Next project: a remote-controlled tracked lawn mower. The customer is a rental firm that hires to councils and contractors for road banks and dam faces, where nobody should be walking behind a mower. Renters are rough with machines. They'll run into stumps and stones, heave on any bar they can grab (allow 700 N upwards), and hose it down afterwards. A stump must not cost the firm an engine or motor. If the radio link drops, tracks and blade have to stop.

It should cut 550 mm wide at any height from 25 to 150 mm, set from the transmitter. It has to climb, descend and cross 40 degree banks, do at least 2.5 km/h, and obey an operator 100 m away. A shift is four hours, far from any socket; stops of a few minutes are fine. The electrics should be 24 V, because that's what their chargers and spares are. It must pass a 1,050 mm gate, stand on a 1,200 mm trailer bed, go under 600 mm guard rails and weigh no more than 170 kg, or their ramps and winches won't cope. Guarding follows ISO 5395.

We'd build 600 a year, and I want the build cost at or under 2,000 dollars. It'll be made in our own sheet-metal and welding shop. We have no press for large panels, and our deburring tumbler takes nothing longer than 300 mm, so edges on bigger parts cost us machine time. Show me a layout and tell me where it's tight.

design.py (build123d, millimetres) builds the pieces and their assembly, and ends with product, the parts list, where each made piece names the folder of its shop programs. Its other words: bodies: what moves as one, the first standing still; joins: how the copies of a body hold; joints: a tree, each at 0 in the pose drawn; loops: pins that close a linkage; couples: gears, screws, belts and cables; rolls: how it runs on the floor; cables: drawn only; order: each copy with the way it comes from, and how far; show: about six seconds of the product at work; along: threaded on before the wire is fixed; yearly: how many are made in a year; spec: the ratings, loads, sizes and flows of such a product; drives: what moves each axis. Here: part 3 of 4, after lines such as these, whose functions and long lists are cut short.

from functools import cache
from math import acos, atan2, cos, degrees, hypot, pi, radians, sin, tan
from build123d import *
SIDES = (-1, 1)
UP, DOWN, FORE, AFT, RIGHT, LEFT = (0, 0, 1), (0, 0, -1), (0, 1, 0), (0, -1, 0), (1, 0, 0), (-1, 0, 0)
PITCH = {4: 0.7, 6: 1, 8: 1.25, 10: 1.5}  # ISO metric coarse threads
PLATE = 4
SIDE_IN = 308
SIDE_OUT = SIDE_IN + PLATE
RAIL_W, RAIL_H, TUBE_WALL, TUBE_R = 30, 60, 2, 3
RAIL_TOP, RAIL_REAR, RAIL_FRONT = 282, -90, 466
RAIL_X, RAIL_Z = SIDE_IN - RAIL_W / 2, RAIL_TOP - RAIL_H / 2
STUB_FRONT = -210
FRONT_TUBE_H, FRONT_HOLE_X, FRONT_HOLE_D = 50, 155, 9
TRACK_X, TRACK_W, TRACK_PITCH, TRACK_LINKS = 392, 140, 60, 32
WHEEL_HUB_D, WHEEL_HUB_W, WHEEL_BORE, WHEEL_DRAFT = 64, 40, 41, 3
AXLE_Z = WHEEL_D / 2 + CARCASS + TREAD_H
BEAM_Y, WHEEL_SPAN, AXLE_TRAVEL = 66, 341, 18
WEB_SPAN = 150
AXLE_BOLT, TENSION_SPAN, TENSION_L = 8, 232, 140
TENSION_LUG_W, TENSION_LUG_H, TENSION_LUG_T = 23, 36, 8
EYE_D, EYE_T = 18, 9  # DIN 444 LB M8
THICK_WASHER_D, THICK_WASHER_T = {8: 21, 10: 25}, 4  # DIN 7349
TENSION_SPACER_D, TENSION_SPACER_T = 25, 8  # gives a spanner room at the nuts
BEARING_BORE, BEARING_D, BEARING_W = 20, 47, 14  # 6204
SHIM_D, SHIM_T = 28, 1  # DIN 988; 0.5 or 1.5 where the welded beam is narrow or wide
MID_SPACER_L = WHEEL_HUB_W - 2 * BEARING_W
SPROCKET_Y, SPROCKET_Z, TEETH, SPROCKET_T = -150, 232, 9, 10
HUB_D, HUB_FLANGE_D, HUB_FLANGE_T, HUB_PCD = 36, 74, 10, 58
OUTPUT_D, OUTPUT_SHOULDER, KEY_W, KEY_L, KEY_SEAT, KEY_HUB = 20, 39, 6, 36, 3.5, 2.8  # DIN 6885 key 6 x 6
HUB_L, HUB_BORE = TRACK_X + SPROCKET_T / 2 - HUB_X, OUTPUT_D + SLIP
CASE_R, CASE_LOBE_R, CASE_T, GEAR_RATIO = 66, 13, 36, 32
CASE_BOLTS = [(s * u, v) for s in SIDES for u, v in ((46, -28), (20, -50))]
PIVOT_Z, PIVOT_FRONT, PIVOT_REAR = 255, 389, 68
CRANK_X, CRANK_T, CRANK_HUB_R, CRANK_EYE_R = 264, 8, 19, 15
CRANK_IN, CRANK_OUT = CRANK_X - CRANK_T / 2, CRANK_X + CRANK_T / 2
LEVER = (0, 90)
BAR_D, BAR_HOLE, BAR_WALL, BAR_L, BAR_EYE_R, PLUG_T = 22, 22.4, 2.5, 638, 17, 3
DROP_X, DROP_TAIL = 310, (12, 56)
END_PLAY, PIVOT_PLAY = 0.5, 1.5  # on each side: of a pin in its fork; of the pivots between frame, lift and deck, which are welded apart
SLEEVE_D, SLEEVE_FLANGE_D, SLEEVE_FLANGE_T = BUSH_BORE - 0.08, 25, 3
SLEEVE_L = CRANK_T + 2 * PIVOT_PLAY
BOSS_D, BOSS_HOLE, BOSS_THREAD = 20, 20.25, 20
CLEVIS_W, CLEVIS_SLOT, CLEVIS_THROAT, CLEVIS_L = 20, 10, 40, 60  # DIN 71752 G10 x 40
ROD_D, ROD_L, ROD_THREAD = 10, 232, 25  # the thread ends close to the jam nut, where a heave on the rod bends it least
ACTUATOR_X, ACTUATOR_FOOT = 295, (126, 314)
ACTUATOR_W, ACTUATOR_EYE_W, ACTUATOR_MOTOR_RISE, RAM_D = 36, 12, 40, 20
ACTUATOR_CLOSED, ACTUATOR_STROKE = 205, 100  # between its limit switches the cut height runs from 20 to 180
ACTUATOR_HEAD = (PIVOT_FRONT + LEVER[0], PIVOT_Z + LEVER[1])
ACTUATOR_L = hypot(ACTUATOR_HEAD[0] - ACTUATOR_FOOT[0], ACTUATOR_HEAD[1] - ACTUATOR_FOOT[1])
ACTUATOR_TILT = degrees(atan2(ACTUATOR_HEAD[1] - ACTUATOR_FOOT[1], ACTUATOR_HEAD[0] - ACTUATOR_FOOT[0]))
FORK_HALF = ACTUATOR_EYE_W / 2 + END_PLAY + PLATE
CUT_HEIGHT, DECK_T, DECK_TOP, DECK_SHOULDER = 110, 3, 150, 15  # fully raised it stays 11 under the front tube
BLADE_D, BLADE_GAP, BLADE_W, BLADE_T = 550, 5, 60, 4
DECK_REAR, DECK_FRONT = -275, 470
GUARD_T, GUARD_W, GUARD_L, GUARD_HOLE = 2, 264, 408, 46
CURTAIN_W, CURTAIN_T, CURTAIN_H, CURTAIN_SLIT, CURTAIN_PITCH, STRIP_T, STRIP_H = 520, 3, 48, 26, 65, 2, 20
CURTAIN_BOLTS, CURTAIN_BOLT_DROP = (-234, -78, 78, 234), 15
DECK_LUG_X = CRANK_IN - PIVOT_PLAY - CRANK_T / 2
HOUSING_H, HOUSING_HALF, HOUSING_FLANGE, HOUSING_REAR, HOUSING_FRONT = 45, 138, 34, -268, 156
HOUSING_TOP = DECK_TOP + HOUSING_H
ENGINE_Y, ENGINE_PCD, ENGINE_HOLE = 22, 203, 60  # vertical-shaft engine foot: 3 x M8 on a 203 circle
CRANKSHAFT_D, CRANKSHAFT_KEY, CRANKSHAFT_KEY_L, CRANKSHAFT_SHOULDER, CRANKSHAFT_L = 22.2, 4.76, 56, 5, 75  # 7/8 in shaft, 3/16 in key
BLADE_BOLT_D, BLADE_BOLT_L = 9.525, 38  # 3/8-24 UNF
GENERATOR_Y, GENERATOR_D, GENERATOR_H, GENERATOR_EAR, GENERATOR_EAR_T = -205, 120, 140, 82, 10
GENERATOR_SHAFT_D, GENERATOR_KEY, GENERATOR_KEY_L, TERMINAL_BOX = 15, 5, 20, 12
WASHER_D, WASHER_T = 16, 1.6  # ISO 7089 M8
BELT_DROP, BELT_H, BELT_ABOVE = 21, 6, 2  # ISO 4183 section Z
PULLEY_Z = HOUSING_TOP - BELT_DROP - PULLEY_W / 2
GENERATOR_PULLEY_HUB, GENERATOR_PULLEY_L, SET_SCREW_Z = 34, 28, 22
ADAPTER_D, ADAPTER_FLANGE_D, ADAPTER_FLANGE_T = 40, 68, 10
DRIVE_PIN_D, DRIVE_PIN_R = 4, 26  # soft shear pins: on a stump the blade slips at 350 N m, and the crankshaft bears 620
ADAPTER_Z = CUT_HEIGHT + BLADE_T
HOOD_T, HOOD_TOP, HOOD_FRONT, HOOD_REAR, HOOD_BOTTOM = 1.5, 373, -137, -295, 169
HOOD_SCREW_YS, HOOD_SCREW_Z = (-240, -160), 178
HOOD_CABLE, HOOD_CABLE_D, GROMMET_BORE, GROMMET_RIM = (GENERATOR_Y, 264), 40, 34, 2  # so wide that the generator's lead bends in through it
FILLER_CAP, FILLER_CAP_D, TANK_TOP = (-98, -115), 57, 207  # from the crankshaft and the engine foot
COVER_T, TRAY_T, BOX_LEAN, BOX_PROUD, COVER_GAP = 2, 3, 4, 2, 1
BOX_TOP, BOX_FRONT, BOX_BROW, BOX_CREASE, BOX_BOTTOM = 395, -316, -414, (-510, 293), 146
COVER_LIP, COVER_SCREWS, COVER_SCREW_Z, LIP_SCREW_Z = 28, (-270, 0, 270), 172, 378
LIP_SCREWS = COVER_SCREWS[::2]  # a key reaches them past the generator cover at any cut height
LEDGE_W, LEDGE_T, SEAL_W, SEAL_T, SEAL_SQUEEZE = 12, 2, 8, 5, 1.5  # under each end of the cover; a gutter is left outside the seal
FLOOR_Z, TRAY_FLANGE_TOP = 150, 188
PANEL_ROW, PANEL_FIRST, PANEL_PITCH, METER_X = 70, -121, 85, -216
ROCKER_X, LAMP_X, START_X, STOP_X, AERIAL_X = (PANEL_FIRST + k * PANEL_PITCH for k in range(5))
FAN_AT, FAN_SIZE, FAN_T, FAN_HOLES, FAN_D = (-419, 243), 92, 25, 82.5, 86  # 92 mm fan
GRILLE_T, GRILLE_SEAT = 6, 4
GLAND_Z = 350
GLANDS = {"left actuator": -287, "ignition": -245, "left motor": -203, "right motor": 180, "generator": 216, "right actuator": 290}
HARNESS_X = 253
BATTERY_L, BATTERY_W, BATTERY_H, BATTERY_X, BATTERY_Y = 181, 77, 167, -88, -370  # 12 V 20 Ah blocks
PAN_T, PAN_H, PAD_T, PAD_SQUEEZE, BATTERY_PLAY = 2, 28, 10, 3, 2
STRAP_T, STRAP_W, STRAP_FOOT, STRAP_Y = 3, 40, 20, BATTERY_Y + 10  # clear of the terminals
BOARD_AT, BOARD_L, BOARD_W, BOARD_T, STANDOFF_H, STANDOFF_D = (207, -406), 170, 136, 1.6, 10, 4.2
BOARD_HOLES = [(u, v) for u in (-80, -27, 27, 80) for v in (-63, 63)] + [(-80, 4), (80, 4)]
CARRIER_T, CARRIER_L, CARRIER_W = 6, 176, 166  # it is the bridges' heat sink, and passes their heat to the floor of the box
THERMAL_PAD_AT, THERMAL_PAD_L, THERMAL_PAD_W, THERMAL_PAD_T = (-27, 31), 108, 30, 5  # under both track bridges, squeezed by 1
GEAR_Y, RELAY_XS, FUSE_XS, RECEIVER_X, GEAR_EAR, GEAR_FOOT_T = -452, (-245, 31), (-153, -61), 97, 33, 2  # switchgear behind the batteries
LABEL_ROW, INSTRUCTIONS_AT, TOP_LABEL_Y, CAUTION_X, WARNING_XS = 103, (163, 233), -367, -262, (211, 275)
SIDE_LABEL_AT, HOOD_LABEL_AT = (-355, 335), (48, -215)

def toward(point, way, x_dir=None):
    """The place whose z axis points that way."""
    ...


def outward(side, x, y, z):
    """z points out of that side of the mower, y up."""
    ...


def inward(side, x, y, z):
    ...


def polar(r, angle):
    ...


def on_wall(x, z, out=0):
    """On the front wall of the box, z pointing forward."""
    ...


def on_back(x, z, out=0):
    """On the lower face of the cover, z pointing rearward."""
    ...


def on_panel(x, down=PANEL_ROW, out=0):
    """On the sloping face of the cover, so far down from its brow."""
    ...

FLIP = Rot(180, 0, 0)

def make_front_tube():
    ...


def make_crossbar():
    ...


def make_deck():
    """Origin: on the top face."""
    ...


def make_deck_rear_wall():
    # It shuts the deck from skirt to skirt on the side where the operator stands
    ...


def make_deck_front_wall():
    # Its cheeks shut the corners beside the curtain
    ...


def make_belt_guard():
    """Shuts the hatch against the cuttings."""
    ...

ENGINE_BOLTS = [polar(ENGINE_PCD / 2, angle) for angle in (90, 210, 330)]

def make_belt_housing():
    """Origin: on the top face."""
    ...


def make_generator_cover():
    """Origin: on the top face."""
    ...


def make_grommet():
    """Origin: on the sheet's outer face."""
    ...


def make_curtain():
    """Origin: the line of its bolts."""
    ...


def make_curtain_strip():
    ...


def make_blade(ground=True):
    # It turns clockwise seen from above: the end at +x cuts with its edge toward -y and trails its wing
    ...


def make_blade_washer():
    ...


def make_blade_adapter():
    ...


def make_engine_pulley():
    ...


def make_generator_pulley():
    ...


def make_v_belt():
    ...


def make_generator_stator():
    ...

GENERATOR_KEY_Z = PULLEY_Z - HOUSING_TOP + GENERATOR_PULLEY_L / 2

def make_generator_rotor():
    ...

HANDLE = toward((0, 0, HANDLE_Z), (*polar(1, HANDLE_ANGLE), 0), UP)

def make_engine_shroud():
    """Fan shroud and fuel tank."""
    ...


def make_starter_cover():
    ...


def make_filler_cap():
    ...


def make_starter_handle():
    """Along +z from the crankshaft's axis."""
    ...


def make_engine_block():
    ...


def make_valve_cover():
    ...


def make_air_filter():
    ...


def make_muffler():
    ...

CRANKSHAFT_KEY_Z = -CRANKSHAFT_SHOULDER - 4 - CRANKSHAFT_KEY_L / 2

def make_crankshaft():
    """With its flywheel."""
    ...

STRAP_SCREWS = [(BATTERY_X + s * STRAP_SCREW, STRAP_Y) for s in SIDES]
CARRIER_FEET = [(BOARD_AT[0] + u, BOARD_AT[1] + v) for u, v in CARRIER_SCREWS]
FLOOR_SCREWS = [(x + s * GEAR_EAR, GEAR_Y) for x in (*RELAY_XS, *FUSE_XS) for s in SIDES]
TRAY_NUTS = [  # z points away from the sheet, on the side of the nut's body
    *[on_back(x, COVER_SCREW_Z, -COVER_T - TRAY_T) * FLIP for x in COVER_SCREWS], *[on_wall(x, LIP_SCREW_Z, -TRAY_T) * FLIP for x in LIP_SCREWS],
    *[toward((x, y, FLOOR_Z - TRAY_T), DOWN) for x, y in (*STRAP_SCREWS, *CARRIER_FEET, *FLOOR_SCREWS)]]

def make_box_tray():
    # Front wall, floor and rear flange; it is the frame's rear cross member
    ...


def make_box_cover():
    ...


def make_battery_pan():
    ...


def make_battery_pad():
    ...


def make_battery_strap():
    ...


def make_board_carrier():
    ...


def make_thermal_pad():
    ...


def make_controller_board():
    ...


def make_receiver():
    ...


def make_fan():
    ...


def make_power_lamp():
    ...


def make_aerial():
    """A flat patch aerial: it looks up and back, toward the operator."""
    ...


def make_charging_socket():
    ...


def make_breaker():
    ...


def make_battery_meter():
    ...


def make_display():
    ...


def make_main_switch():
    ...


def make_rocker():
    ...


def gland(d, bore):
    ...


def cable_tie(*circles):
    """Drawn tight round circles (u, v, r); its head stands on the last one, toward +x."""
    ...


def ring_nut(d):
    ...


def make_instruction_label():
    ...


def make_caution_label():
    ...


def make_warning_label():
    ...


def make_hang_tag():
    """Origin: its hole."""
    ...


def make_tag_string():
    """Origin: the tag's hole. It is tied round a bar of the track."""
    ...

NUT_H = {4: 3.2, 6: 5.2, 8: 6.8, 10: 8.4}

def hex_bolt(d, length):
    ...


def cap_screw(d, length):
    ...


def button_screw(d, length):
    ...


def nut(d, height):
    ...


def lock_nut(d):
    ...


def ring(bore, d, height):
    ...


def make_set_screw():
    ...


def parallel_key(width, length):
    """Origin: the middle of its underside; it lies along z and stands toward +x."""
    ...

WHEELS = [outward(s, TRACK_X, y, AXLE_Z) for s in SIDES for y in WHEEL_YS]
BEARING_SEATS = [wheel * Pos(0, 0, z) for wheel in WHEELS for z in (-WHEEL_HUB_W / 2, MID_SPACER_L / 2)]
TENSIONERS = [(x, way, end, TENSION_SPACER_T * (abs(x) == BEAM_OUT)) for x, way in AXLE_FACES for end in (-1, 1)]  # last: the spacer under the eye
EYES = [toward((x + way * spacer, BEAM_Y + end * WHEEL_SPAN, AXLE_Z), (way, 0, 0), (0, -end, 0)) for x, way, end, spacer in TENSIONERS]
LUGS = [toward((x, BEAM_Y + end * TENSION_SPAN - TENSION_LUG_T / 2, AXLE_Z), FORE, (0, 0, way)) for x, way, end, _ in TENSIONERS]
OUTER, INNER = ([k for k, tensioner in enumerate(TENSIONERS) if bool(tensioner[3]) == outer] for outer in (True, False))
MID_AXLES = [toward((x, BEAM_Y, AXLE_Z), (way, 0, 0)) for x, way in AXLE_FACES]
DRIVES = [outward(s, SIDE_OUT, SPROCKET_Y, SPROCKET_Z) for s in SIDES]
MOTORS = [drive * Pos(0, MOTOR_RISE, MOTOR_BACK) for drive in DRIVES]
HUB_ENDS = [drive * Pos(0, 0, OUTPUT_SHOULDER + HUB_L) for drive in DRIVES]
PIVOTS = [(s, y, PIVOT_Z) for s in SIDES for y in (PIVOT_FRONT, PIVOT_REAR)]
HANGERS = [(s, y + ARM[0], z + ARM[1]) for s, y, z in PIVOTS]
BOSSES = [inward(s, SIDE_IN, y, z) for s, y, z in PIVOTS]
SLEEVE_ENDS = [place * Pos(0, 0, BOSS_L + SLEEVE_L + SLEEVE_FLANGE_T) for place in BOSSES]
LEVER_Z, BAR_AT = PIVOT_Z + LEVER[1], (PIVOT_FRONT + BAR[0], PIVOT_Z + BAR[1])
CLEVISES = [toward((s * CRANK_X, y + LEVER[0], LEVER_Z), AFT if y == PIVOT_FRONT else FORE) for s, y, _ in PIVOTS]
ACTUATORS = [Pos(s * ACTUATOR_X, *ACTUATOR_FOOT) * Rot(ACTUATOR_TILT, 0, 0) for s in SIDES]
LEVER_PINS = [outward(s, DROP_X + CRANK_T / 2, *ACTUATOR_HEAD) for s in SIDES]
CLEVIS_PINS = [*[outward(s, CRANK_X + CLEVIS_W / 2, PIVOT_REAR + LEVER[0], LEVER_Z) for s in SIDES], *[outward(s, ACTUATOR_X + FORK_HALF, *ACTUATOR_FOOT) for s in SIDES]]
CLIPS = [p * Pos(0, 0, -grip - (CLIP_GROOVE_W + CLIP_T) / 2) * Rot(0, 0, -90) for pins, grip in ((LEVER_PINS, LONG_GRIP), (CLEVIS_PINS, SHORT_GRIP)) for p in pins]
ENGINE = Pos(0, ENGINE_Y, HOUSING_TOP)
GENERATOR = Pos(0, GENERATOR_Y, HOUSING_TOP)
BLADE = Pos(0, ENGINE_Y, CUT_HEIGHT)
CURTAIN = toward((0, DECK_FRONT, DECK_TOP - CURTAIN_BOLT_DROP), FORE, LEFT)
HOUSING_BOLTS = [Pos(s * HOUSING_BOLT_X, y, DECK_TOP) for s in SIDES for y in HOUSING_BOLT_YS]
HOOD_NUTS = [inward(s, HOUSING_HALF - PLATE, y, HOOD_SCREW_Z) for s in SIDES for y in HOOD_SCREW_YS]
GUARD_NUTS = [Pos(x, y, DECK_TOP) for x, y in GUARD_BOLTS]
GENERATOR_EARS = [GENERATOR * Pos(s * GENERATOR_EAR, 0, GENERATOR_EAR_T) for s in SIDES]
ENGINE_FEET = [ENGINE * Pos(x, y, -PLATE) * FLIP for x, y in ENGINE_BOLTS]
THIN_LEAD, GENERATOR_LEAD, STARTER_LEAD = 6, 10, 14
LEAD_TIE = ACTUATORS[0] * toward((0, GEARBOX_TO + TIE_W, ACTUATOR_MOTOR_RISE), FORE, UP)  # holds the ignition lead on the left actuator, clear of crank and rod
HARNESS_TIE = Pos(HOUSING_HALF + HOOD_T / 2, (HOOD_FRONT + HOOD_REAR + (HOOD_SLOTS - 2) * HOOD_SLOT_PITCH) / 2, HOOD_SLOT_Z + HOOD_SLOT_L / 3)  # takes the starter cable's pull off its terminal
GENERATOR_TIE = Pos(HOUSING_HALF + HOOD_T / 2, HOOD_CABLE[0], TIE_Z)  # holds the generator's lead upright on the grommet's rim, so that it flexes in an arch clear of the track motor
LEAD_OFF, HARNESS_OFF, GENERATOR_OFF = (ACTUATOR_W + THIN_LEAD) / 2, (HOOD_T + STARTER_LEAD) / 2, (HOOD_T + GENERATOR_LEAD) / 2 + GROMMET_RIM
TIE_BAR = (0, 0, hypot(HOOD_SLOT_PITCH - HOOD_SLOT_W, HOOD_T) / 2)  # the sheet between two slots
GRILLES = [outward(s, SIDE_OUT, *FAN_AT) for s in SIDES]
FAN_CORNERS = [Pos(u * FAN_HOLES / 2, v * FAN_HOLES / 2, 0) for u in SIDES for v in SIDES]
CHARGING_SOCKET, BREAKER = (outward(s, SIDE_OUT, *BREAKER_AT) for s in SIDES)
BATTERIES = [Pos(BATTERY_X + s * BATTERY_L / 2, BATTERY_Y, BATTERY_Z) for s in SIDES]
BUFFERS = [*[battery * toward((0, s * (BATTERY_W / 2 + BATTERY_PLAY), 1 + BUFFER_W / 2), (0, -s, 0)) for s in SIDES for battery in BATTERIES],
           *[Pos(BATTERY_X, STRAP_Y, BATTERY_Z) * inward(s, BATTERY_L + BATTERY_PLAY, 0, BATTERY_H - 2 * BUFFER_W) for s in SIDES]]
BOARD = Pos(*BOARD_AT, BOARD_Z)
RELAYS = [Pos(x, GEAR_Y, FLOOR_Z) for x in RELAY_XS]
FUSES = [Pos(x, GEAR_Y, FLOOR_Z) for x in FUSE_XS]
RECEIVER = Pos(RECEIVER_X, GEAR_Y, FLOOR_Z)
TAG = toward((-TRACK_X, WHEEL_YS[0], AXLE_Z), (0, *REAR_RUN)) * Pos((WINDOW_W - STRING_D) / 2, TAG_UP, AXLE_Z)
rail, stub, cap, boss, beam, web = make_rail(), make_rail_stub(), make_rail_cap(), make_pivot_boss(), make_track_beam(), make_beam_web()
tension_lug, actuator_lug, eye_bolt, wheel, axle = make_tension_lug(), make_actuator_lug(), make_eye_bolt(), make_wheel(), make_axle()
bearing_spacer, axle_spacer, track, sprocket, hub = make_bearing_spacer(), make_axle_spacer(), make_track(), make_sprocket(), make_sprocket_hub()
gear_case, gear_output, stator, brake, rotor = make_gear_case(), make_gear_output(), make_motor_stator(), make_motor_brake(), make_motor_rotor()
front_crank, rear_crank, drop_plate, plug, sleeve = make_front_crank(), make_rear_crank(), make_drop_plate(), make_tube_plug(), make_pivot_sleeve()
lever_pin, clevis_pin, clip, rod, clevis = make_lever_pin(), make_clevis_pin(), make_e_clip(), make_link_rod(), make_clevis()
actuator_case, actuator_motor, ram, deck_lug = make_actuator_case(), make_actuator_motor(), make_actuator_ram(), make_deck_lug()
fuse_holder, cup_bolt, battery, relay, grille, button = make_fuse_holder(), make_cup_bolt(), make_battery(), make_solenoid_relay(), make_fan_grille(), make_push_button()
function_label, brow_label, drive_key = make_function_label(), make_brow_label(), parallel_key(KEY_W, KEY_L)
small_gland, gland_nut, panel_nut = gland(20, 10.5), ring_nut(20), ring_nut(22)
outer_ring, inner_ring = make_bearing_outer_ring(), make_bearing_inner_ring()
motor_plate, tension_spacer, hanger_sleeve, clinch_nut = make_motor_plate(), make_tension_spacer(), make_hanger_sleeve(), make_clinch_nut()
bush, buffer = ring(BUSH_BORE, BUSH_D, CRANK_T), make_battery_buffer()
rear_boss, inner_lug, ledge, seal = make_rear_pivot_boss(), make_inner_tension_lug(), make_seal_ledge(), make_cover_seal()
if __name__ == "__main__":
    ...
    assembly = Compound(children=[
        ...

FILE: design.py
        Pos(0, RAIL_FRONT - RAIL_W / 2, RAIL_TOP - FRONT_TUBE_H / 2) * make_front_tube(),  # Front tube-1
        *[toward((s * RAIL_X, y, RAIL_Z), way) * cap for s in SIDES for y, way in ((RAIL_FRONT, FORE), (RAIL_REAR, AFT), (STUB_FRONT, FORE))],  # Rail cap
        *[place * boss for place in BOSSES[::2]],  # Pivot boss
        *[place * rear_boss for place in BOSSES[1::2]],  # Rear pivot boss
        *[Pos(s * SIDE_OUT, BEAM_Y, 0) * Rot(0, 0, 90 - 90 * s) * beam for s in SIDES],  # Track beam
        *[toward((s * SIDE_OUT, BEAM_Y + end * WEB_SPAN + s * PLATE / 2, 0), (0, -s, 0), (s, 0, 0)) * web for s in SIDES for end in (-1, 1)],  # Beam web
        *[place * Pos(0, 0, -2 * PLATE) * motor_plate for place in DRIVES],  # Motor plate
        *[LUGS[k] * tension_lug for k in OUTER],  # Tension lug
        *[LUGS[k] * inner_lug for k in INNER],  # Inner tension lug
        *[Pos(s * ACTUATOR_X + k * (FORK_HALF - PLATE / 2), *ACTUATOR_FOOT) * actuator_lug for s in SIDES for k in SIDES],  # Actuator lug
        Pos(0, 0, 0) * make_box_tray(),  # Box tray-1
        *[place * clinch_nut for place in (*TRAY_NUTS, *GUARD_NUTS, *HOOD_NUTS)],  # Clinch nut
        Pos(BATTERY_X, BATTERY_Y, FLOOR_Z) * make_battery_pan(),  # Battery pan-1
        *[Pos(s * (SIDE_IN - LEDGE_W / 2), 0, 0) * ledge for s in SIDES],  # Seal ledge

        *[place * wheel for place in WHEELS],  # Wheel
        *[place * outer_ring for place in BEARING_SEATS],  # Bearing outer ring
        *[place * inner_ring for place in BEARING_SEATS],  # Bearing inner ring
        *[place * Pos(0, 0, -MID_SPACER_L / 2) * bearing_spacer for place in WHEELS],  # Bearing spacer
        *[place * Pos(0, 0, SIDE_OUT - TRACK_X) * axle for place in WHEELS],  # Axle
        *[place * Pos(0, 0, WHEEL_HUB_W / 2) * ring(BEARING_BORE + 0.1, SHIM_D, SHIM_T) for place in WHEELS],  # Axle shim
        *[place * Pos(0, 0, WHEEL_HUB_W / 2 + SHIM_T) * axle_spacer for place in WHEELS],  # Axle spacer
        *[EYES[k] * Pos(0, 0, -TENSION_SPACER_T) * tension_spacer for k in OUTER],  # Tension spacer
        *[place * Pos(0, 0, EYE_T / 2) * eye_bolt for place in EYES],  # Tension eye bolt
        *[toward((x + way * (spacer + EYE_T / 2), BEAM_Y + end * (TENSION_SPAN + k * TENSION_LUG_T / 2), AXLE_Z), (0, k * end, 0), UP) * nut(AXLE_BOLT, NUT_H[AXLE_BOLT]) for x, way, end, spacer in TENSIONERS for k in (1, -1)],  # Tension nut
        *[EYES[k] * Pos(0, 0, EYE_T) * hex_bolt(AXLE_BOLT, 35) for k in OUTER],  # End axle bolt, thread lock
        *[EYES[k] * Pos(0, 0, EYE_T) * hex_bolt(AXLE_BOLT, 25) for k in INNER],  # Inner axle bolt, thread lock
        *[place * ring(8.4, THICK_WASHER_D[AXLE_BOLT], THICK_WASHER_T) for place in MID_AXLES],  # Axle washer
        *[place * Pos(0, 0, THICK_WASHER_T) * hex_bolt(AXLE_BOLT, 20) for place in MID_AXLES],  # Middle axle bolt, thread lock
        *[Pos(s * TRACK_X, 0, 0) * track for s in SIDES],  # Track

        *[place * gear_case for place in DRIVES],  # Gear case
        *[place * gear_output for place in DRIVES],  # Gear output
        *[place * stator for place in MOTORS],  # Track motor stator
        *[place * brake for place in MOTORS],  # Track motor brake
        *[place * rotor for place in MOTORS],  # Track motor rotor
        *[place * Pos(u, v, -2 * PLATE) * FLIP * hex_bolt(8, 20) for place in DRIVES for u, v in CASE_BOLTS],  # Gearmotor bolt, thread lock
        *[place * Pos(OUTPUT_D / 2 - KEY_SEAT, 0, OUTPUT_SHOULDER + HUB_L / 2) * drive_key for place in DRIVES],  # Sprocket key
        *[place * Pos(0, 0, -HUB_L) * hub for place in HUB_ENDS],  # Sprocket hub
        *[place * Pos(0, 0, -SPROCKET_T) * sprocket for place in HUB_ENDS],  # Sprocket
        *[place * Pos(*polar(HUB_PCD / 2, 45 + 90 * k)) * cap_screw(8, 20) for place in HUB_ENDS for k in range(4)],  # Sprocket screw, thread lock
        *[place * ring(10.5, THICK_WASHER_D[10], THICK_WASHER_T) for place in HUB_ENDS],  # Thick washer
        *[place * Pos(0, 0, THICK_WASHER_T) * hex_bolt(10, 20) for place in HUB_ENDS],  # Shaft bolt, thread lock

        *[Pos(s * CRANK_X, PIVOT_FRONT, PIVOT_Z) * front_crank for s in SIDES],  # Front crank
        *[Pos(s * CRANK_X, PIVOT_REAR, PIVOT_Z) * rear_crank for s in SIDES],  # Rear crank
        *[Pos(s * DROP_X, PIVOT_FRONT, PIVOT_Z) * drop_plate for s in SIDES],  # Drop plate
        Pos(0, *BAR_AT) * make_crossbar(),  # Crossbar-1
        *[outward(s, BAR_L / 2, *BAR_AT) * plug for s in SIDES],  # Tube plug
        *[inward(s, x, y, z) * bush for places, x in ((PIVOTS, CRANK_OUT), (HANGERS, DECK_LUG_X + CRANK_T / 2)) for s, y, z in places],  # Pivot bush
        *[inward(s, CRANK_IN - PIVOT_PLAY, y, z) * sleeve for s, y, z in PIVOTS],  # Pivot sleeve
        *[inward(s, CRANK_IN - SLEEVE_L, y, z) * hanger_sleeve for s, y, z in HANGERS],  # Hanger sleeve
        *[place * FLIP * hex_bolt(10, 70) for place in BOSSES[::2]],  # Front pivot bolt
        *[place * lock_nut(10) for place in SLEEVE_ENDS[::2]],  # Pivot nut
        *[place * hex_bolt(10, 60) for place in SLEEVE_ENDS[1::2]],  # Rear pivot bolt, thread lock
        *[inward(s, CRANK_IN - SLEEVE_L - SLEEVE_FLANGE_T, y, z) * hex_bolt(8, 25) for s, y, z in HANGERS],  # Hanger bolt, thread lock
        *[toward((s * CRANK_X, (PIVOT_FRONT + PIVOT_REAR) / 2 + LEVER[0], LEVER_Z), FORE) * rod for s in SIDES],  # Link rod
        *[place * clevis for place in CLEVISES],  # Clevis
        *[place * Pos(0, 0, CLEVIS_L) * nut(10, 5) for place in CLEVISES],  # Jam nut
        *[place * lever_pin for place in LEVER_PINS],  # Lever pin
        *[place * clevis_pin for place in CLEVIS_PINS],  # Clevis pin
        *[place * clip for place in CLIPS],  # E-clip
        *[place * actuator_case for place in ACTUATORS],  # Actuator case
        *[place * actuator_motor for place in ACTUATORS],  # Actuator motor
        *[place * Pos(0, ACTUATOR_L, 0) * ram for place in ACTUATORS],  # Actuator ram

        Pos(0, 0, DECK_TOP) * make_deck(),  # Deck-1
        *[Pos(s * DECK_LUG_X, y, z) * deck_lug for s, y, z in HANGERS],  # Deck lug
        toward((0, DECK_REAR + DECK_T, DECK_TOP), AFT) * make_deck_rear_wall(),  # Deck rear wall-1
        toward((0, DECK_FRONT, DECK_TOP), AFT) * make_deck_front_wall(),  # Deck front wall-1
        CURTAIN * make_curtain(),  # Curtain-1
        CURTAIN * Pos(0, 0, CURTAIN_T) * make_curtain_strip(),  # Curtain strip-1
        *[CURTAIN * Pos(x, 0, CURTAIN_T + STRIP_T) * hex_bolt(6, 16) for x in CURTAIN_BOLTS],  # Curtain bolt
        *[CURTAIN * Pos(x, 0, -DECK_T) * FLIP * lock_nut(6) for x in CURTAIN_BOLTS],  # Curtain nut
        Pos(0, 0, HOUSING_TOP) * make_belt_housing(),  # Belt housing-1
        *[place * ring(8.4, WASHER_D, WASHER_T) for place in (*[bolt * Pos(0, 0, PLATE) for bolt in HOUSING_BOLTS], *GENERATOR_EARS)],  # Deck washer
        *[place * Pos(0, 0, PLATE + WASHER_T) * hex_bolt(8, 20) for place in HOUSING_BOLTS],  # Housing bolt
        *[place * ring(8.4, THICK_WASHER_D[8], THICK_WASHER_T) for place in ENGINE_FEET],  # Engine washer
        *[place * Pos(0, 0, THICK_WASHER_T) * hex_bolt(8, 25) for place in ENGINE_FEET],  # Engine bolt, thread lock
        *[place * Pos(0, 0, -GENERATOR_EAR_T - PLATE) * FLIP * cup_bolt for place in GENERATOR_EARS],  # Generator bolt
        *[place * lock_nut(8) for place in (*[bolt * Pos(0, 0, -DECK_T) * FLIP for bolt in HOUSING_BOLTS], *[ear * Pos(0, 0, WASHER_T) for ear in GENERATOR_EARS])],  # Deck nut
        ENGINE * make_engine_block(),  # Engine block-1
        ENGINE * make_crankshaft(),  # Engine crankshaft-1
        ENGINE * make_engine_shroud(),  # Engine shroud-1
        ENGINE * make_starter_cover(),  # Engine starter cover-1
        ENGINE * HANDLE * make_starter_handle(),  # Engine starter handle-1
        ENGINE * Pos(*FILLER_CAP, TANK_TOP - 2) * make_filler_cap(),  # Engine filler cap-1
        ENGINE * toward((0, 262, 72), FORE) * make_valve_cover(),  # Engine valve cover-1
        ENGINE * make_air_filter(),  # Engine air filter-1
        ENGINE * make_muffler(),  # Engine muffler-1
        ENGINE * Pos((CRANKSHAFT_D - CRANKSHAFT_KEY) / 2 - 0.2, 0, CRANKSHAFT_KEY_Z) * parallel_key(CRANKSHAFT_KEY, CRANKSHAFT_KEY_L),  # Crankshaft key-1
        Pos(0, ENGINE_Y, PULLEY_Z) * make_engine_pulley(),  # Engine pulley-1
        Pos(0, ENGINE_Y, ADAPTER_Z) * make_blade_adapter(),  # Blade adapter-1
        *[BLADE * Pos(s * DRIVE_PIN_R, 0, 0) * ring(0, DRIVE_PIN_D, BLADE_T + ADAPTER_FLANGE_T) for s in SIDES],  # Drive pin
        BLADE * make_blade(),  # Blade-1
        BLADE * FLIP * make_blade_washer(),  # Blade washer-1
        BLADE * FLIP * Pos(0, 0, BLADE_T) * hex_bolt(BLADE_BOLT_D, BLADE_BOLT_L),  # Blade bolt, thread lock-1
        GENERATOR * make_generator_stator(),  # Generator stator-1
        GENERATOR * make_generator_rotor(),  # Generator rotor-1
        GENERATOR * Pos(GENERATOR_SHAFT_D / 2 - 3, 0, GENERATOR_KEY_Z) * parallel_key(GENERATOR_KEY, GENERATOR_KEY_L),  # Generator key-1
        Pos(0, GENERATOR_Y, PULLEY_Z) * make_generator_pulley(),  # Generator pulley-1
        toward((-GENERATOR_SHAFT_D / 2 - 10, GENERATOR_Y, PULLEY_Z + SET_SCREW_Z), LEFT) * make_set_screw(),  # Set screw, thread lock-1
        Pos(0, 0, HOUSING_TOP - BELT_DROP) * make_v_belt(),  # V-belt-1
        Pos(0, 0, DECK_TOP - DECK_T - GUARD_T) * make_belt_guard(),  # Belt guard-1
        *[place * Pos(0, 0, -DECK_T - GUARD_T) * FLIP * hex_bolt(6, 12) for place in GUARD_NUTS],  # Guard bolt, thread lock
        Pos(0, 0, HOOD_TOP) * make_generator_cover(),  # Generator cover-1
        outward(1, HOUSING_HALF + HOOD_T, *HOOD_CABLE) * make_grommet(),  # Grommet-1
        *[outward(s, HOUSING_HALF + HOOD_T, y, HOOD_SCREW_Z) * button_screw(6, 12) for s in SIDES for y in HOOD_SCREW_YS],  # Generator cover screw, thread lock

        HARNESS_TIE * cable_tie(TIE_BAR, (HARNESS_OFF, 0, STARTER_LEAD / 2)),  # Harness tie-1
        GENERATOR_TIE * cable_tie(TIE_BAR, (GENERATOR_OFF, 0, GENERATOR_LEAD / 2)),  # Generator lead tie-1
        LEAD_TIE * cable_tie((0, 0, ACTUATOR_W / 2), (LEAD_OFF, 0, THIN_LEAD / 2)),  # Lead tie-1

        *[Pos(s * (SIDE_IN - LEDGE_W + SEAL_W / 2), 0, 0) * seal for s in SIDES],  # Cover seal
        Pos(0, 0, 0) * make_box_cover(),  # Box cover-1
        *[place * button_screw(6, 10) for place in (*[on_back(x, COVER_SCREW_Z) for x in COVER_SCREWS], *[on_wall(x, LIP_SCREW_Z, COVER_T) for x in LIP_SCREWS])],  # Cover screw, thread lock
        on_panel(METER_X) * make_battery_meter(),  # Battery meter-1
        on_panel(METER_X, out=2) * make_display(),  # Meter display-1
        on_panel(ROCKER_X) * make_main_switch(),  # Main switch-1
        on_panel(ROCKER_X, out=3) * make_rocker(),  # Main switch rocker-1
        on_panel(LAMP_X) * make_power_lamp(),  # Power lamp-1
        on_panel(START_X) * button,  # Push button-1
        on_panel(STOP_X) * button,  # Stop button-1
        on_panel(AERIAL_X) * make_aerial(),  # Aerial-1
        BREAKER * make_breaker(),  # Breaker-1
        CHARGING_SOCKET * make_charging_socket(),  # Charging socket-1
        *[place * FLIP * panel_nut for place in (*[on_panel(x, out=-COVER_T) for x in (LAMP_X, START_X, STOP_X, AERIAL_X)], *[side * Pos(0, 0, -PLATE) for side in (BREAKER, CHARGING_SOCKET)])],  # Panel nut
        *[place * grille for place in GRILLES],  # Fan grille
        GRILLES[1] * Pos(0, 0, -PLATE) * FLIP * make_fan(),  # Fan-1
        *[GRILLES[0] * corner * Pos(0, 0, GRILLE_SEAT) * button_screw(4, 10) for corner in FAN_CORNERS],  # Grille screw, thread lock
        *[GRILLES[1] * corner * Pos(0, 0, GRILLE_SEAT) * button_screw(4, 40) for corner in FAN_CORNERS],  # Fan screw
        *[GRILLES[1] * corner * Pos(0, 0, -PLATE - FAN_T) * FLIP * lock_nut(4) for corner in FAN_CORNERS],  # Fan nut
        *[on_wall(x, GLAND_Z) * small_gland for x in GLANDS.values()],  # Cable gland
        *[on_wall(x, GLAND_Z, -TRAY_T) * FLIP * gland_nut for x in GLANDS.values()],  # Gland nut
        on_wall(HARNESS_X, GLAND_Z) * gland(25, 15.5),  # Harness gland-1
        on_wall(HARNESS_X, GLAND_Z, -TRAY_T) * FLIP * ring_nut(25),  # Harness gland nut-1
        Pos(BATTERY_X, BATTERY_Y, FLOOR_Z + PAN_T) * make_battery_pad(),  # Battery pad-1
        *[place * buffer for place in BUFFERS],  # Battery buffer
        *[place * battery for place in BATTERIES],  # Battery
        Pos(BATTERY_X, STRAP_Y, FLOOR_Z) * make_battery_strap(),  # Battery strap-1
        *[Pos(x, y, FLOOR_Z + STRAP_T) * button_screw(6, 12) for x, y in STRAP_SCREWS],  # Strap screw, thread lock
        Pos(*BOARD_AT, FLOOR_Z) * make_board_carrier(),  # Board carrier-1
        *[BOARD * Pos(u, v, -STANDOFF_H) * ring(3, STANDOFF_D, STANDOFF_H) for u, v in BOARD_HOLES],  # Standoff
        BOARD * Pos(*THERMAL_PAD_AT, CARRIER_T - STANDOFF_H) * make_thermal_pad(),  # Thermal pad-1
        BOARD * make_controller_board(),  # Controller board-1
        *[BOARD * Pos(u, v, BOARD_T) * button_screw(3, 6) for u, v in BOARD_HOLES],  # Board screw, thread lock
        *[place * relay for place in RELAYS],  # Solenoid relay
        FUSES[0] * fuse_holder,  # Fuse holder-1
        FUSES[1] * fuse_holder,  # Generator fuse holder-1
        RECEIVER * make_receiver(),  # Radio receiver-1
        *[Pos(x, y, FLOOR_Z + CARRIER_T) * button_screw(6, 16) for x, y in CARRIER_FEET],  # Carrier screw, thread lock
        *[Pos(x, y, FLOOR_Z + GEAR_FOOT_T) * button_screw(6, 10) for x, y in FLOOR_SCREWS],  # Floor screw, thread lock

        on_back(*INSTRUCTIONS_AT) * make_instruction_label(),  # Instruction label-1
        *[place * function_label for place in (*[on_panel(x, LABEL_ROW) for x in (METER_X, ROCKER_X, LAMP_X, START_X, STOP_X)], outward(1, SIDE_OUT, *SIDE_LABEL_AT))],  # Function label
        Pos(CAUTION_X, TOP_LABEL_Y, BOX_TOP) * make_caution_label(),  # Caution label-1
        *[Pos(x, BOX_BROW, BOX_TOP) * brow_label for x in WARNING_XS],  # Brow label
        Pos(*HOOD_LABEL_AT, HOOD_TOP) * make_warning_label(),  # Warning label-1
        TAG * make_hang_tag(),  # Hang tag-1
        TAG * make_tag_string(),  # Tag string-1
    ])

# ---------------------------------------------------------------- product

RED, BLACK, ZINC, GOLD, SILVER, DARK = "#cf1420 paint", "#17181b paint", "zinc steel", "#b89a4a paint", "aluminium", "#26272b plastic"  # GOLD is yellow zinc
STEEL, TURNING, FREE_CUTTING, THIN = "mild steel S235", "steel C45", "free-cutting steel 11SMnPb30", "steel DC01"
HANDS = ("left", "right")


def made(name, material, finish, **more):
    return {name: {"folder": name.lower().replace(" ", "_"), "material": material, "finish": finish, **more}}


def bought(name, what, finish=ZINC, **more):
    return {name: {"bought": what, "finish": finish, **more}}


def thread(male, d, start, end, pitch=None):
    return {"male": male, "d": d, "pitch": pitch or PITCH[d], "from": list(start), "to": list(end)}


def along_z(male, d, start, end, pitch=None, at=(0, 0)):
    return thread(male, d, (*at, start), (*at, end), pitch)


def some(name, *numbers):
    """Copies by their numbers or ranges of them."""
    return [f"{name}-{k}" for n in numbers for k in ([n] if isinstance(n, int) else n)]


def upto(last, first=1, step=1):
    return range(first, last + 1, step)


def half(name, k, each=1):
    """The left (k = 0) or right (k = 1) copies of a piece that has so many on each side."""
    return some(name, upto(each * (k + 1), each * k + 1))


def put(names, way=UP, travel=60):
    return {"put": [names] if isinstance(names, str) else names, "from": list(way), "travel": travel}


def put_round(names, *moves):
    """Each move is a way and a travel, from the piece's place outward."""
    return {"put": names, "path": [[travel * v for v in way] for way, travel in moves]}


def first(*names):
    return {"put": list(names)}


def group(name, steps, way=UP, travel=60):
    return [{"group": name, "steps": steps}, put("@" + name, way, travel)]


GEARMOTOR = "brushed DC geared motor 24 V 600 W 3000 rpm, planetary and spur gearbox 32:1, spring brake 4 N m"
ACTUATOR = f"linear actuator 24 V 50 W, {ACTUATOR_STROKE} stroke, 1000 N, 8 mm/s, self-locking lead screw, limit switches"
PETROL = "vertical-shaft single-cylinder petrol motor 196 cc 3.6 kW 2800 rpm, 24 V starter, tank 1.2 l"
ALTERNATOR = "permanent-magnet generator 28 V 1000 W with regulator"
BEARING = "sealed deep-groove ball bearing 6204-2RS C3, 20 x 47 x 14"
METER, SWITCH = "battery meter 24 V 0.2 W, snap-in", "rocker switch 24 V 16 A, snap-in"
END_BOLT, MID_BOLT, SHAFT_BOLT, CASE_BOLT, SPROCKET_SCREW, HANGER_BOLT, ENGINE_BOLT, BLADE_BOLT, GUARD_BOLT = (
    name + ", thread lock" for name in ("End axle bolt", "Middle axle bolt", "Shaft bolt", "Gearmotor bolt", "Sprocket screw", "Hanger bolt", "Engine bolt", "Blade bolt", "Guard bolt"))
INNER_BOLT, REAR_PIVOT_BOLT = (name + ", thread lock" for name in ("Inner axle bolt", "Rear pivot bolt"))
SET_SCREW, HOOD_SCREW, STRAP_BOLT, FLOOR_SCREW, CARRIER_SCREW, COVER_SCREW, GRILLE_SCREW, BOARD_SCREW = (
    name + " screw, thread lock" for name in ("Set", "Generator cover", "Strap", "Floor", "Carrier", "Cover", "Grille", "Board"))
PANEL_THREAD = [along_z(True, 22, 0, -16, 1)]
UNF_PITCH = 25.4 / 24

PIECES = {
    **{k: v for name in ("Left side plate", "Right side plate", "Motor plate", "Rail", "Rail stub", "Front tube", "Rail cap", "Pivot boss", "Rear pivot boss", "Track beam", "Beam web",
                          "Tension lug", "Inner tension lug", "Actuator lug", "Battery pan", "Seal ledge")
       for k, v in made(name, STEEL, RED).items()},
    **{k: v for name in ("Front crank", "Rear crank", "Drop plate", "Crossbar", "Deck", "Deck rear wall", "Deck front wall", "Deck lug", "Belt housing", "Belt guard", "Curtain strip")
       for k, v in made(name, STEEL, BLACK).items()},
    **made("Box tray", STEEL, RED),
    **made("Box cover", THIN, RED),
    **made("Generator cover", THIN, "#30343b paint"),
    **made("Battery strap", STEEL, ZINC),
    **made("Tension spacer", STEEL, ZINC),
    **made("Battery pad", "foam", "black rubber"),  # closed-cell EPDM sponge
    **made("Battery buffer", "foam", "black rubber"),
    **made("Curtain", "rubber EPDM", "black rubber"),
    **made("Board carrier", "aluminium 5052-H32", SILVER),
    **made("Controller board", "FR4", "green plastic"),
    **made("Wheel", "cast iron", BLACK),
    **made("Sprocket", TURNING, BLACK),
    **made("Blade", "alloy steel 42CrMo4", BLACK),
    **{k: v for name in ("Axle", "Sprocket hub", "Pivot sleeve", "Hanger sleeve", "Lever pin", "Clevis pin", "Blade adapter", "Blade washer") for k, v in made(name, TURNING, ZINC).items()},
    **{k: v for name in ("Bearing spacer", "Axle spacer") for k, v in made(name, FREE_CUTTING, ZINC).items()},
    **made("Link rod", "alloy steel 42CrMo4", ZINC),  # quenched and tempered: a 700 N heave puts 715 MPa on its thread
    **made("Engine pulley", TURNING, ZINC),  # its hub bears the blade bolt's whole preload on the crankshaft's narrow shoulder
    **made("Generator pulley", FREE_CUTTING, ZINC),
    **made("Instruction label", "PET", "#e0c810 plastic"),
    **made("Function label", "PET", "#f4dc30 plastic"),
    **made("Caution label", "PET", "#f6e6a0 plastic"),
    **made("Warning label", "PET", "white plastic"),
    **made("Brow label", "PET", "white plastic"),
    **made("Hang tag", "PP", "#b08fa6 plastic"),  # the delivery tag; it is cut off the track before the mower drives

    **bought("Track", "rubber track 140 x 60 x 32 with steel bars and cords", "#232427 rubber", material="rubber", grams=9000),
    **bought("Tag string", "nylon cord 2 mm", "white plastic", material="PA6", grams=0.4),
    **bought("V-belt", "cogged V-belt ZX 28", "black rubber", material="rubber", grams=45),
    **bought("Bearing outer ring", BEARING, "steel", material="steel", grams=80),
    **bought("Bearing inner ring", BEARING, "steel", material="steel", grams=28),
    **bought("Gear case", GEARMOTOR, SILVER, material="aluminium", grams=1100, threads=[along_z(False, 8, 0, 14, at=at) for at in CASE_BOLTS]),
    **bought("Gear output", GEARMOTOR, "steel", material="steel", grams=800, threads=[along_z(False, 10, OUTPUT_SHOULDER + HUB_L - 1, OUTPUT_SHOULDER + HUB_L - 24)]),
    **bought("Track motor stator", GEARMOTOR, "#2b2d31 paint", material="steel", grams=1600),
    **bought("Track motor brake", GEARMOTOR, SILVER, material="aluminium", grams=600),
    **bought("Track motor rotor", GEARMOTOR, "copper", material="steel", grams=1600),
    **bought("Actuator case", ACTUATOR, SILVER, material="aluminium", grams=560),
    **bought("Actuator motor", ACTUATOR, "#4a5058 paint", material="steel", grams=300),
    **bought("Actuator ram", ACTUATOR, "chrome", material="aluminium", grams=140),
    **bought("Engine block", PETROL, "#3a3c40 paint", material="aluminium", grams=6600, threads=[along_z(False, 8, 0, 19, at=at) for at in ENGINE_BOLTS]),
    **bought("Engine crankshaft", PETROL, "#303236 paint", material="steel", grams=3500, threads=[along_z(False, BLADE_BOLT_D, -CRANKSHAFT_L, 34 - CRANKSHAFT_L, UNF_PITCH)]),
    **bought("Engine shroud", PETROL, "#e8301c plastic", material="PA6", grams=1000),
    **bought("Engine starter cover", PETROL, "#3c4048 plastic", material="PA6", grams=450),
    **bought("Engine starter handle", PETROL, DARK, material="PA6", grams=30),
    **bought("Engine filler cap", PETROL, DARK, material="PA6", grams=40),
    **bought("Engine valve cover", PETROL, ZINC, material="steel", grams=150),
    **bought("Engine air filter", PETROL, DARK, material="PA6", grams=350),
    **bought("Engine muffler", PETROL, "#34373c paint", material="steel", grams=900),
    **bought("Generator stator", ALTERNATOR, SILVER, material="aluminium", grams=3000),
    **bought("Generator rotor", ALTERNATOR, "steel", material="steel", grams=1600),
    **bought("Battery", "sealed lead-acid battery 12 V 20 Ah", DARK, material="ABS", grams=6000),
    **bought("Solenoid relay", "solenoid relay 24 V 200 A continuous, coil 8 W", GOLD, material="steel", grams=330),
    **bought("Fuse holder", "MIDI fuse holder with 125 A fuse", DARK, material="PA6", grams=50),
    **bought("Generator fuse holder", "MIDI fuse holder with 50 A fuse", DARK, material="PA6", grams=50),
    **bought("Thermal pad", "soft thermal gap pad 6 W/mK, 5 thick", "#8d93a0 rubber", material="silicone", grams=50),
    **bought("Cover seal", "self-adhesive EPDM sponge strip 8 x 5", "black rubber", material="foam", grams=3),
    **bought("Lead tie", "cable tie 4.8 x 200, UV-stable", DARK, material="PA6", grams=1),
    **bought("Harness tie", "cable tie 4.8 x 120, UV-stable", DARK, material="PA6", grams=0.6),
    **bought("Generator lead tie", "cable tie 4.8 x 120, UV-stable", DARK, material="PA6", grams=0.6),
    **bought("Radio receiver", "2.4 GHz six-channel receiver 5 V 0.3 W with failsafe", DARK, material="ABS", grams=15),
    **bought("Aerial", "2.4 GHz flat panel-mount aerial 22 mm", DARK, material="ABS", grams=20, threads=PANEL_THREAD),
    **bought("Fan", "fan 92 x 25, 24 V 3 W", DARK, material="PBT", grams=95),
    **bought("Fan grille", "fan filter guard 92", "#141416 plastic", material="PA6", grams=30),
    **bought("Battery meter", METER, DARK, material="ABS", grams=25),
    **bought("Meter display", METER, "#5f7f96 plastic", material="acrylic", grams=2),
    **bought("Main switch", SWITCH, DARK, material="PA6", grams=14),
    **bought("Main switch rocker", SWITCH, "#ee4a48 plastic", material="PC", grams=2),
    **bought("Power lamp", "LED pilot lamp 22 mm, green, 24 V 0.4 W", "#12a84a plastic", material="PC", grams=18, threads=PANEL_THREAD),
    **bought("Push button", "stainless push button 22 mm, 24 V 3 A", "#e4e6ea paint", material="stainless steel", grams=30, threads=PANEL_THREAD),
    **bought("Stop button", "stainless latching push button 22 mm, normally closed, 24 V 5 A", "#e4e6ea paint", material="stainless steel", grams=30, threads=PANEL_THREAD),
    **bought("Charging socket", "charging socket 22 mm with cap, 24 V 10 A", DARK, material="PA6", grams=20, threads=PANEL_THREAD),
    **bought("Breaker", "push-to-reset thermal breaker 22 mm, 32 V 10 A", DARK, material="PA6", grams=35, threads=PANEL_THREAD),
    **bought("Panel nut", "ring nut M22x1", DARK, material="PA6", grams=2, threads=[along_z(False, 22, 0, 4, 1)]),
    **bought("Cable gland", "split cable gland M20x1.5, IP66", DARK, material="PA6", grams=10, threads=[along_z(True, 20, 0, -10, 1.5)]),  # a lead comes out with its plug on
    **bought("Gland nut", "gland lock nut M20x1.5", DARK, material="PA6", grams=2, threads=[along_z(False, 20, 0, 4, 1.5)]),
    **bought("Harness gland", "split cable gland M25x1.5, IP66", DARK, material="PA6", grams=16, threads=[along_z(True, 25, 0, -10, 1.5)]),
    **bought("Harness gland nut", "gland lock nut M25x1.5", DARK, material="PA6", grams=3, threads=[along_z(False, 25, 0, 4, 1.5)]),
    **bought("Grommet", "open cable grommet for a 40 hole", "black rubber", material="rubber", grams=3),
    **bought("Tube plug", "ribbed plug for 22 x 2.5 tube", "black rubber", material="TPE", grams=3),
    **bought("Pivot bush", "wrapped PTFE-lined bush 16 x 18 x 8", "bronze", material="bronze", grams=3),
    **bought("Clevis", "clevis DIN 71752 G10 x 40", GOLD, material="steel", grams=107, threads=[along_z(False, 10, CLEVIS_L, CLEVIS_THROAT)]),
    **bought("Tension eye bolt", "eye bolt DIN 444 LB M8 x 140, 8.8", "blackened steel", material="steel", grams=58, threads=[thread(True, AXLE_BOLT, (EYE_D, 0, 0), (TENSION_L, 0, 0))]),
    **bought("Axle shim", "shim ring DIN 988 20 x 28 x 1", "steel", material="steel", grams=2),
    **bought("Axle washer", "washer DIN 7349 M8", material="steel", grams=9),
    **bought("Engine washer", "washer DIN 7349 M8", material="steel", grams=9),
    **bought("Generator bolt", "cup head square neck bolt ISO 8678 M8x30, 8.8", GOLD, material="steel", grams=18, threads=[along_z(True, 8, -8, -30)]),
    **bought("Thick washer", "washer DIN 7349 M10", material="steel", grams=13),
    **bought("Sprocket key", "parallel key DIN 6885 6 x 6 x 36", "steel", material="steel", grams=10),
    **bought("Crankshaft key", "parallel key 3/16 x 3/16 x 2.2 in", "steel", material="steel", grams=10),
    **bought("Generator key", "parallel key DIN 6885 5 x 5 x 20", "steel", material="steel", grams=4),
    **bought(BLADE_BOLT, "hexagon bolt 3/8-24 UNF x 1.5 in, grade 8", GOLD, material="steel", grams=30, threads=[along_z(True, BLADE_BOLT_D, 0, -BLADE_BOLT_L, UNF_PITCH)]),
    **{k: v for name, what in (
        (END_BOLT, "ISO4017 M8x35"), (INNER_BOLT, "ISO4017 M8x25"), (MID_BOLT, "ISO4017 M8x20"), (SHAFT_BOLT, "ISO4017 M10x20"), ("Front pivot bolt", "ISO4017 M10x70"),
        (REAR_PIVOT_BOLT, "ISO4017 M10x60"), (HANGER_BOLT, "ISO4017 M8x25"), (CASE_BOLT, "ISO4017 M8x20"), (GUARD_BOLT, "ISO4017 M6x12"),
        ("Housing bolt", "ISO4017 M8x20"), (ENGINE_BOLT, "ISO4017 M8x25"), ("Curtain bolt", "ISO4017 M6x16")) for k, v in bought(name, what, GOLD).items()},
    **{k: v for name, what in (
        ("Tension nut", "ISO4032 M8"), ("Jam nut", "ISO4035 M10"), ("Pivot nut", "ISO7040 M10"), ("Deck nut", "ISO7040 M8"), ("Curtain nut", "ISO7040 M6"), ("Fan nut", "ISO10511 M4"),
        (SPROCKET_SCREW, "ISO4762 M8x20"), (SET_SCREW, "ISO4026 M6x10"), (HOOD_SCREW, "ISO7380 M6x12"), (STRAP_BOLT, "ISO7380 M6x12"), (COVER_SCREW, "ISO7380 M6x10"),
        (FLOOR_SCREW, "ISO7380 M6x10"), (CARRIER_SCREW, "ISO7380 M6x16"), (GRILLE_SCREW, "ISO7380 M4x10"), ("Fan screw", "ISO7380 M4x40"), (BOARD_SCREW, "ISO7380 M3x6"), ("Standoff", "STANDOFF M3x10"),
        ("Clinch nut", "CLINCH M6"), ("E-clip", "DIN6799 8"), ("Drive pin", "ISO2338 4x14"), ("Deck washer", "ISO7089 M8")) for k, v in bought(name, what).items()},
}
PIECES["Rear pivot boss"]["threads"] = [along_z(False, 10, 0, BOSS_THREAD)]
PIECES["Link rod"]["threads"] = [along_z(True, 10, s * ROD_L / 2, s * (ROD_L / 2 - ROD_THREAD)) for s in SIDES]

WHEEL_NAMES = [f"{hand} {which} wheel" for hand in HANDS for which in ("rear", "middle", "front")]
ENGINE_FIXED = [name + "-1" for name in PIECES if PIECES[name].get("bought") == PETROL and name != "Engine crankshaft"]
SIDE_PLATES = ("Left side plate-1", "Right side plate-1")
clinch_nuts = iter(some("Clinch nut", upto(len(TRAY_NUTS + GUARD_NUTS + HOOD_NUTS))))
CLINCHED = {sheet: [next(clinch_nuts) for _ in places] for sheet, places in (("Box tray-1", TRAY_NUTS), ("Deck-1", GUARD_NUTS), ("Belt housing-1", HOOD_NUTS))}

BODIES = {
    "frame": [],
    **{name: [f"Wheel-{k + 1}", *half("Bearing outer ring", k, 2)] for k, name in enumerate(WHEEL_NAMES)},
    **{f"{hand} sprocket": [*half("Gear output", k), *half("Sprocket key", k), *half("Sprocket hub", k), *half("Sprocket", k), *half(SPROCKET_SCREW, k, 4), *half("Thick washer", k), *half(SHAFT_BOLT, k)]
       for k, hand in enumerate(HANDS)},
    **{f"{hand} rotor": half("Track motor rotor", k) for k, hand in enumerate(HANDS)},
    "front lift": ["Crossbar-1", *[c for name in ("Front crank", "Drop plate", "Tube plug", "Lever pin", "E-clip") for c in some(name, 1, 2)], *some("Pivot bush", 1, 3), *some("Hanger sleeve", 1, 3), *some(HANGER_BOLT, 1, 3)],
    **{f"{hand} rear crank": [f"Rear crank-{k + 1}", f"Pivot bush-{2 * k + 2}", f"Hanger sleeve-{2 * k + 2}", f"{HANGER_BOLT}-{2 * k + 2}"] for k, hand in enumerate(HANDS)},
    **{f"{hand} link rod": [f"Link rod-{k + 1}", *half("Clevis", k, 2), *half("Jam nut", k, 2), f"Clevis pin-{k + 1}", f"E-clip-{k + 3}"] for k, hand in enumerate(HANDS)},
    "left actuator": ["Actuator case-1", "Actuator motor-1", "Lead tie-1"],
    "right actuator": ["Actuator case-2", "Actuator motor-2"],
    **{f"{hand} ram": half("Actuator ram", k) for k, hand in enumerate(HANDS)},
    "deck": ["Deck-1", "Deck rear wall-1", "Deck front wall-1", "Curtain-1", "Curtain strip-1", "Harness tie-1", "Generator lead tie-1", "Belt housing-1", "Belt guard-1", *CLINCHED["Deck-1"], *CLINCHED["Belt housing-1"],
             "Generator cover-1", "Grommet-1", "Generator stator-1", "V-belt-1", "Warning label-1", *ENGINE_FIXED, *some("Pivot bush", upto(8, 5)),
             *[c for name, count in (("Deck lug", 4), ("Curtain bolt", 4), ("Curtain nut", 4), ("Housing bolt", 6), (ENGINE_BOLT, 3), ("Engine washer", 3), ("Generator bolt", 2),
                                     ("Deck washer", 8), ("Deck nut", 8), (HOOD_SCREW, 4), (GUARD_BOLT, 6))
               for c in some(name, upto(count))]],
    "blade": ["Engine crankshaft-1", "Crankshaft key-1", "Engine pulley-1", "Blade adapter-1", *some("Drive pin", 1, 2), "Blade-1", "Blade washer-1", BLADE_BOLT + "-1"],
    "generator rotor": ["Generator rotor-1", "Generator key-1", "Generator pulley-1", SET_SCREW + "-1"],
}

# All welds are MIG fillets, stitched on long seams.
JOINS = [
    ["Battery pan-1", "Box tray-1", "weld"],
    *[[f"Deck {end} wall-1", "Deck-1", "weld"] for end in ("rear", "front")],
    *[[a, b, "weld"] for k, plate in enumerate(SIDE_PLATES) for a, others in (
        (plate, ["Box tray-1", f"Motor plate-{k + 1}", f"Rail-{k + 1}", f"Rail stub-{k + 1}", f"Track beam-{k + 1}", f"Seal ledge-{k + 1}", *half("Beam web", k, 2), *half("Inner tension lug", k, 2)]),
        (f"Track beam-{k + 1}", [*half("Beam web", k, 2), *half("Tension lug", k, 2)]),
        (f"Rail-{k + 1}", ["Front tube-1", *half("Rail cap", k, 3)[:2], f"Pivot boss-{k + 1}", f"Rear pivot boss-{k + 1}", *half("Actuator lug", k, 2)]),
        (f"Rail stub-{k + 1}", ["Box tray-1", half("Rail cap", k, 3)[2]]),
        ("Crossbar-1", [f"Front crank-{k + 1}", f"Drop plate-{k + 1}"]),
        ("Deck-1", half("Deck lug", k, 2))) for b in others],
    *[[ring_, f"Wheel-{k + 1}", "press"] for k in range(6) for ring_ in half("Bearing outer ring", k, 2)],
    *[[f"Pivot bush-{k + 1}", seat, "press"] for k, seat in enumerate(["Front crank-1", "Rear crank-1", "Front crank-2", "Rear crank-2", *some("Deck lug", upto(4))])],
    *[[c, "Crossbar-1", "press"] for c in some("Tube plug", 1, 2)],
    *[[f"Actuator motor-{k}", f"Actuator case-{k}", "crimp"] for k in (1, 2)],  # sold as one: two tie screws inside hold the motor on its spigot
    ["Meter display-1", "Battery meter-1", "glue"],  # sold as one
    *[[c, "Blade adapter-1", "press"] for c in some("Drive pin", 1, 2)],
    *[[c, sheet, "press"] for sheet, nuts in CLINCHED.items() for c in nuts],  # these and the standoffs are clinched: the sheet flows into their undercut
    *[[c, "Board carrier-1", "press"] for c in some("Standoff", upto(len(BOARD_HOLES)))],
    *[[c, "Box cover-1", "snap"] for c in ("Battery meter-1", "Main switch-1")],
    *[[c, "Box cover-1", "glue"] for c in ("Instruction label-1", "Caution label-1", *some("Function label", upto(5)), *some("Brow label", 1, 2))],
    ["Function label-6", "Right side plate-1", "glue"],
    ["Warning label-1", "Generator cover-1", "glue"],
    ["Radio receiver-1", "Box tray-1", "glue"],  # double-sided foam tape
    ["Battery pad-1", "Battery pan-1", "glue"],
    ["Thermal pad-1", "Board carrier-1", "glue"],  # by its tacky face
    *[[f"Cover seal-{k}", f"Seal ledge-{k}", "glue"] for k in (1, 2)],
    ["Lead tie-1", "Actuator motor-1", "tie"],
    *[[tie, "Generator cover-1", "tie"] for tie in ("Harness tie-1", "Generator lead tie-1")],
    *[[f"Battery buffer-{k}", "Battery pan-1" if k <= 4 else "Battery strap-1", "glue"] for k in upto(6)],
    ["Tag string-1", "Track-1", "tie"],
    ["Hang tag-1", "Tag string-1", "linked"],
]


def hinge(name, on, moves, at, axis=LEFT, **more):
    return {"name": name, "type": "hinge", "on": on, "moves": moves, "at": list(at), "axis": list(axis), **more}


RAM_RANGE = [round(ACTUATOR_CLOSED + out - ACTUATOR_L, 1) for out in (0, ACTUATOR_STROKE)]
EACH_SIDE = list(zip(range(2), SIDES, HANDS))

JOINTS = [
    *[hinge(f"{hand} track", "frame", f"{hand} sprocket", (s * TRACK_X, SPROCKET_Y, SPROCKET_Z)) for _, s, hand in EACH_SIDE],
    *[hinge(f"{hand} motor", "frame", f"{hand} rotor", place.position) for hand, place in zip(HANDS, MOTORS)],
    *[hinge(name, "frame", name, place.position) for name, place in zip(WHEEL_NAMES, WHEELS)],
    # The hinges of the lift have no range of their own: the rams swing the cranks 40 degrees back and 27 forward.
    hinge("lift", "frame", "front lift", (0, PIVOT_FRONT, PIVOT_Z)),
    hinge("deck pivot", "front lift", "deck", (0, *HANGERS[0][1:])),
    *[hinge(f"{hand} rear pivot", "frame", f"{hand} rear crank", (s * CRANK_X, PIVOT_REAR, PIVOT_Z)) for _, s, hand in EACH_SIDE],
    *[hinge(f"{hand} rod pin", "front lift", f"{hand} link rod", (s * CRANK_X, *ACTUATOR_HEAD)) for _, s, hand in EACH_SIDE],
    *[hinge(f"{hand} actuator pin", "frame", f"{hand} actuator", (s * ACTUATOR_X, *ACTUATOR_FOOT)) for _, s, hand in EACH_SIDE],
    *[{"name": f"{hand} lift", "type": "slide", "on": f"{hand} actuator", "moves": f"{hand} ram", "at": [s * ACTUATOR_X, *ACTUATOR_HEAD], "axis": [0, *polar(1, ACTUATOR_TILT)], "range": RAM_RANGE}
      for _, s, hand in EACH_SIDE],
    hinge("blade", "deck", "blade", ENGINE.position, DOWN),
    hinge("generator", "deck", "generator rotor", GENERATOR.position, DOWN),
]

LOOPS = [{"between": pair, "at": at, "axis": list(LEFT)} for _, s, hand in EACH_SIDE for pair, at in (
    (["deck", f"{hand} rear crank"], [s * DECK_LUG_X, *HANGERS[1][1:]]),
    ([f"{hand} link rod", f"{hand} rear crank"], [s * CRANK_X, PIVOT_REAR + LEVER[0], LEVER_Z]),
    ([f"{hand} ram", "front lift"], [s * ACTUATOR_X, *ACTUATOR_HEAD]))]

COUPLES = [
    *[{"follows": f"{hand} motor", "drive": f"{hand} track", "ratio": -GEAR_RATIO, "between": [f"Track motor rotor-{k + 1}", f"Gear output-{k + 1}"], "unit": True} for k, _, hand in EACH_SIDE],
    *[{"follows": name, "drive": f"{HANDS[k // 3]} track", "between": [f"Wheel-{k + 1}", f"Sprocket-{k // 3 + 1}"], "belt": f"Track-{k // 3 + 1}"} for k, name in enumerate(WHEEL_NAMES)],
    {"follows": "generator", "drive": "blade", "between": ["Generator pulley-1", "Engine pulley-1"], "belt": "V-belt-1"},
]

DRIVE_RATINGS = [
    *[{"joint": f"{hand} track", "by": [f"Track motor stator-{k + 1}", f"Track motor rotor-{k + 1}"], "rated": 55, "peak": 110, "speed": 560, "brake": True} for k, _, hand in EACH_SIDE],
    # Both actuators hang on one bridge and the crossbar keeps them in step, so they are one axis; their brake is the self-locking screw
    *[{"joint": f"{hand} lift", "by": [f"Actuator case-{k + 1}", f"Actuator ram-{k + 1}"], "rated": 1000, "peak": 1500, "speed": 8, "brake": True} for k, _, hand in EACH_SIDE],
    {"joint": "blade", "by": ["Engine block-1", "Engine crankshaft-1"], "rated": 11, "peak": 12.5, "speed": 16800},
]
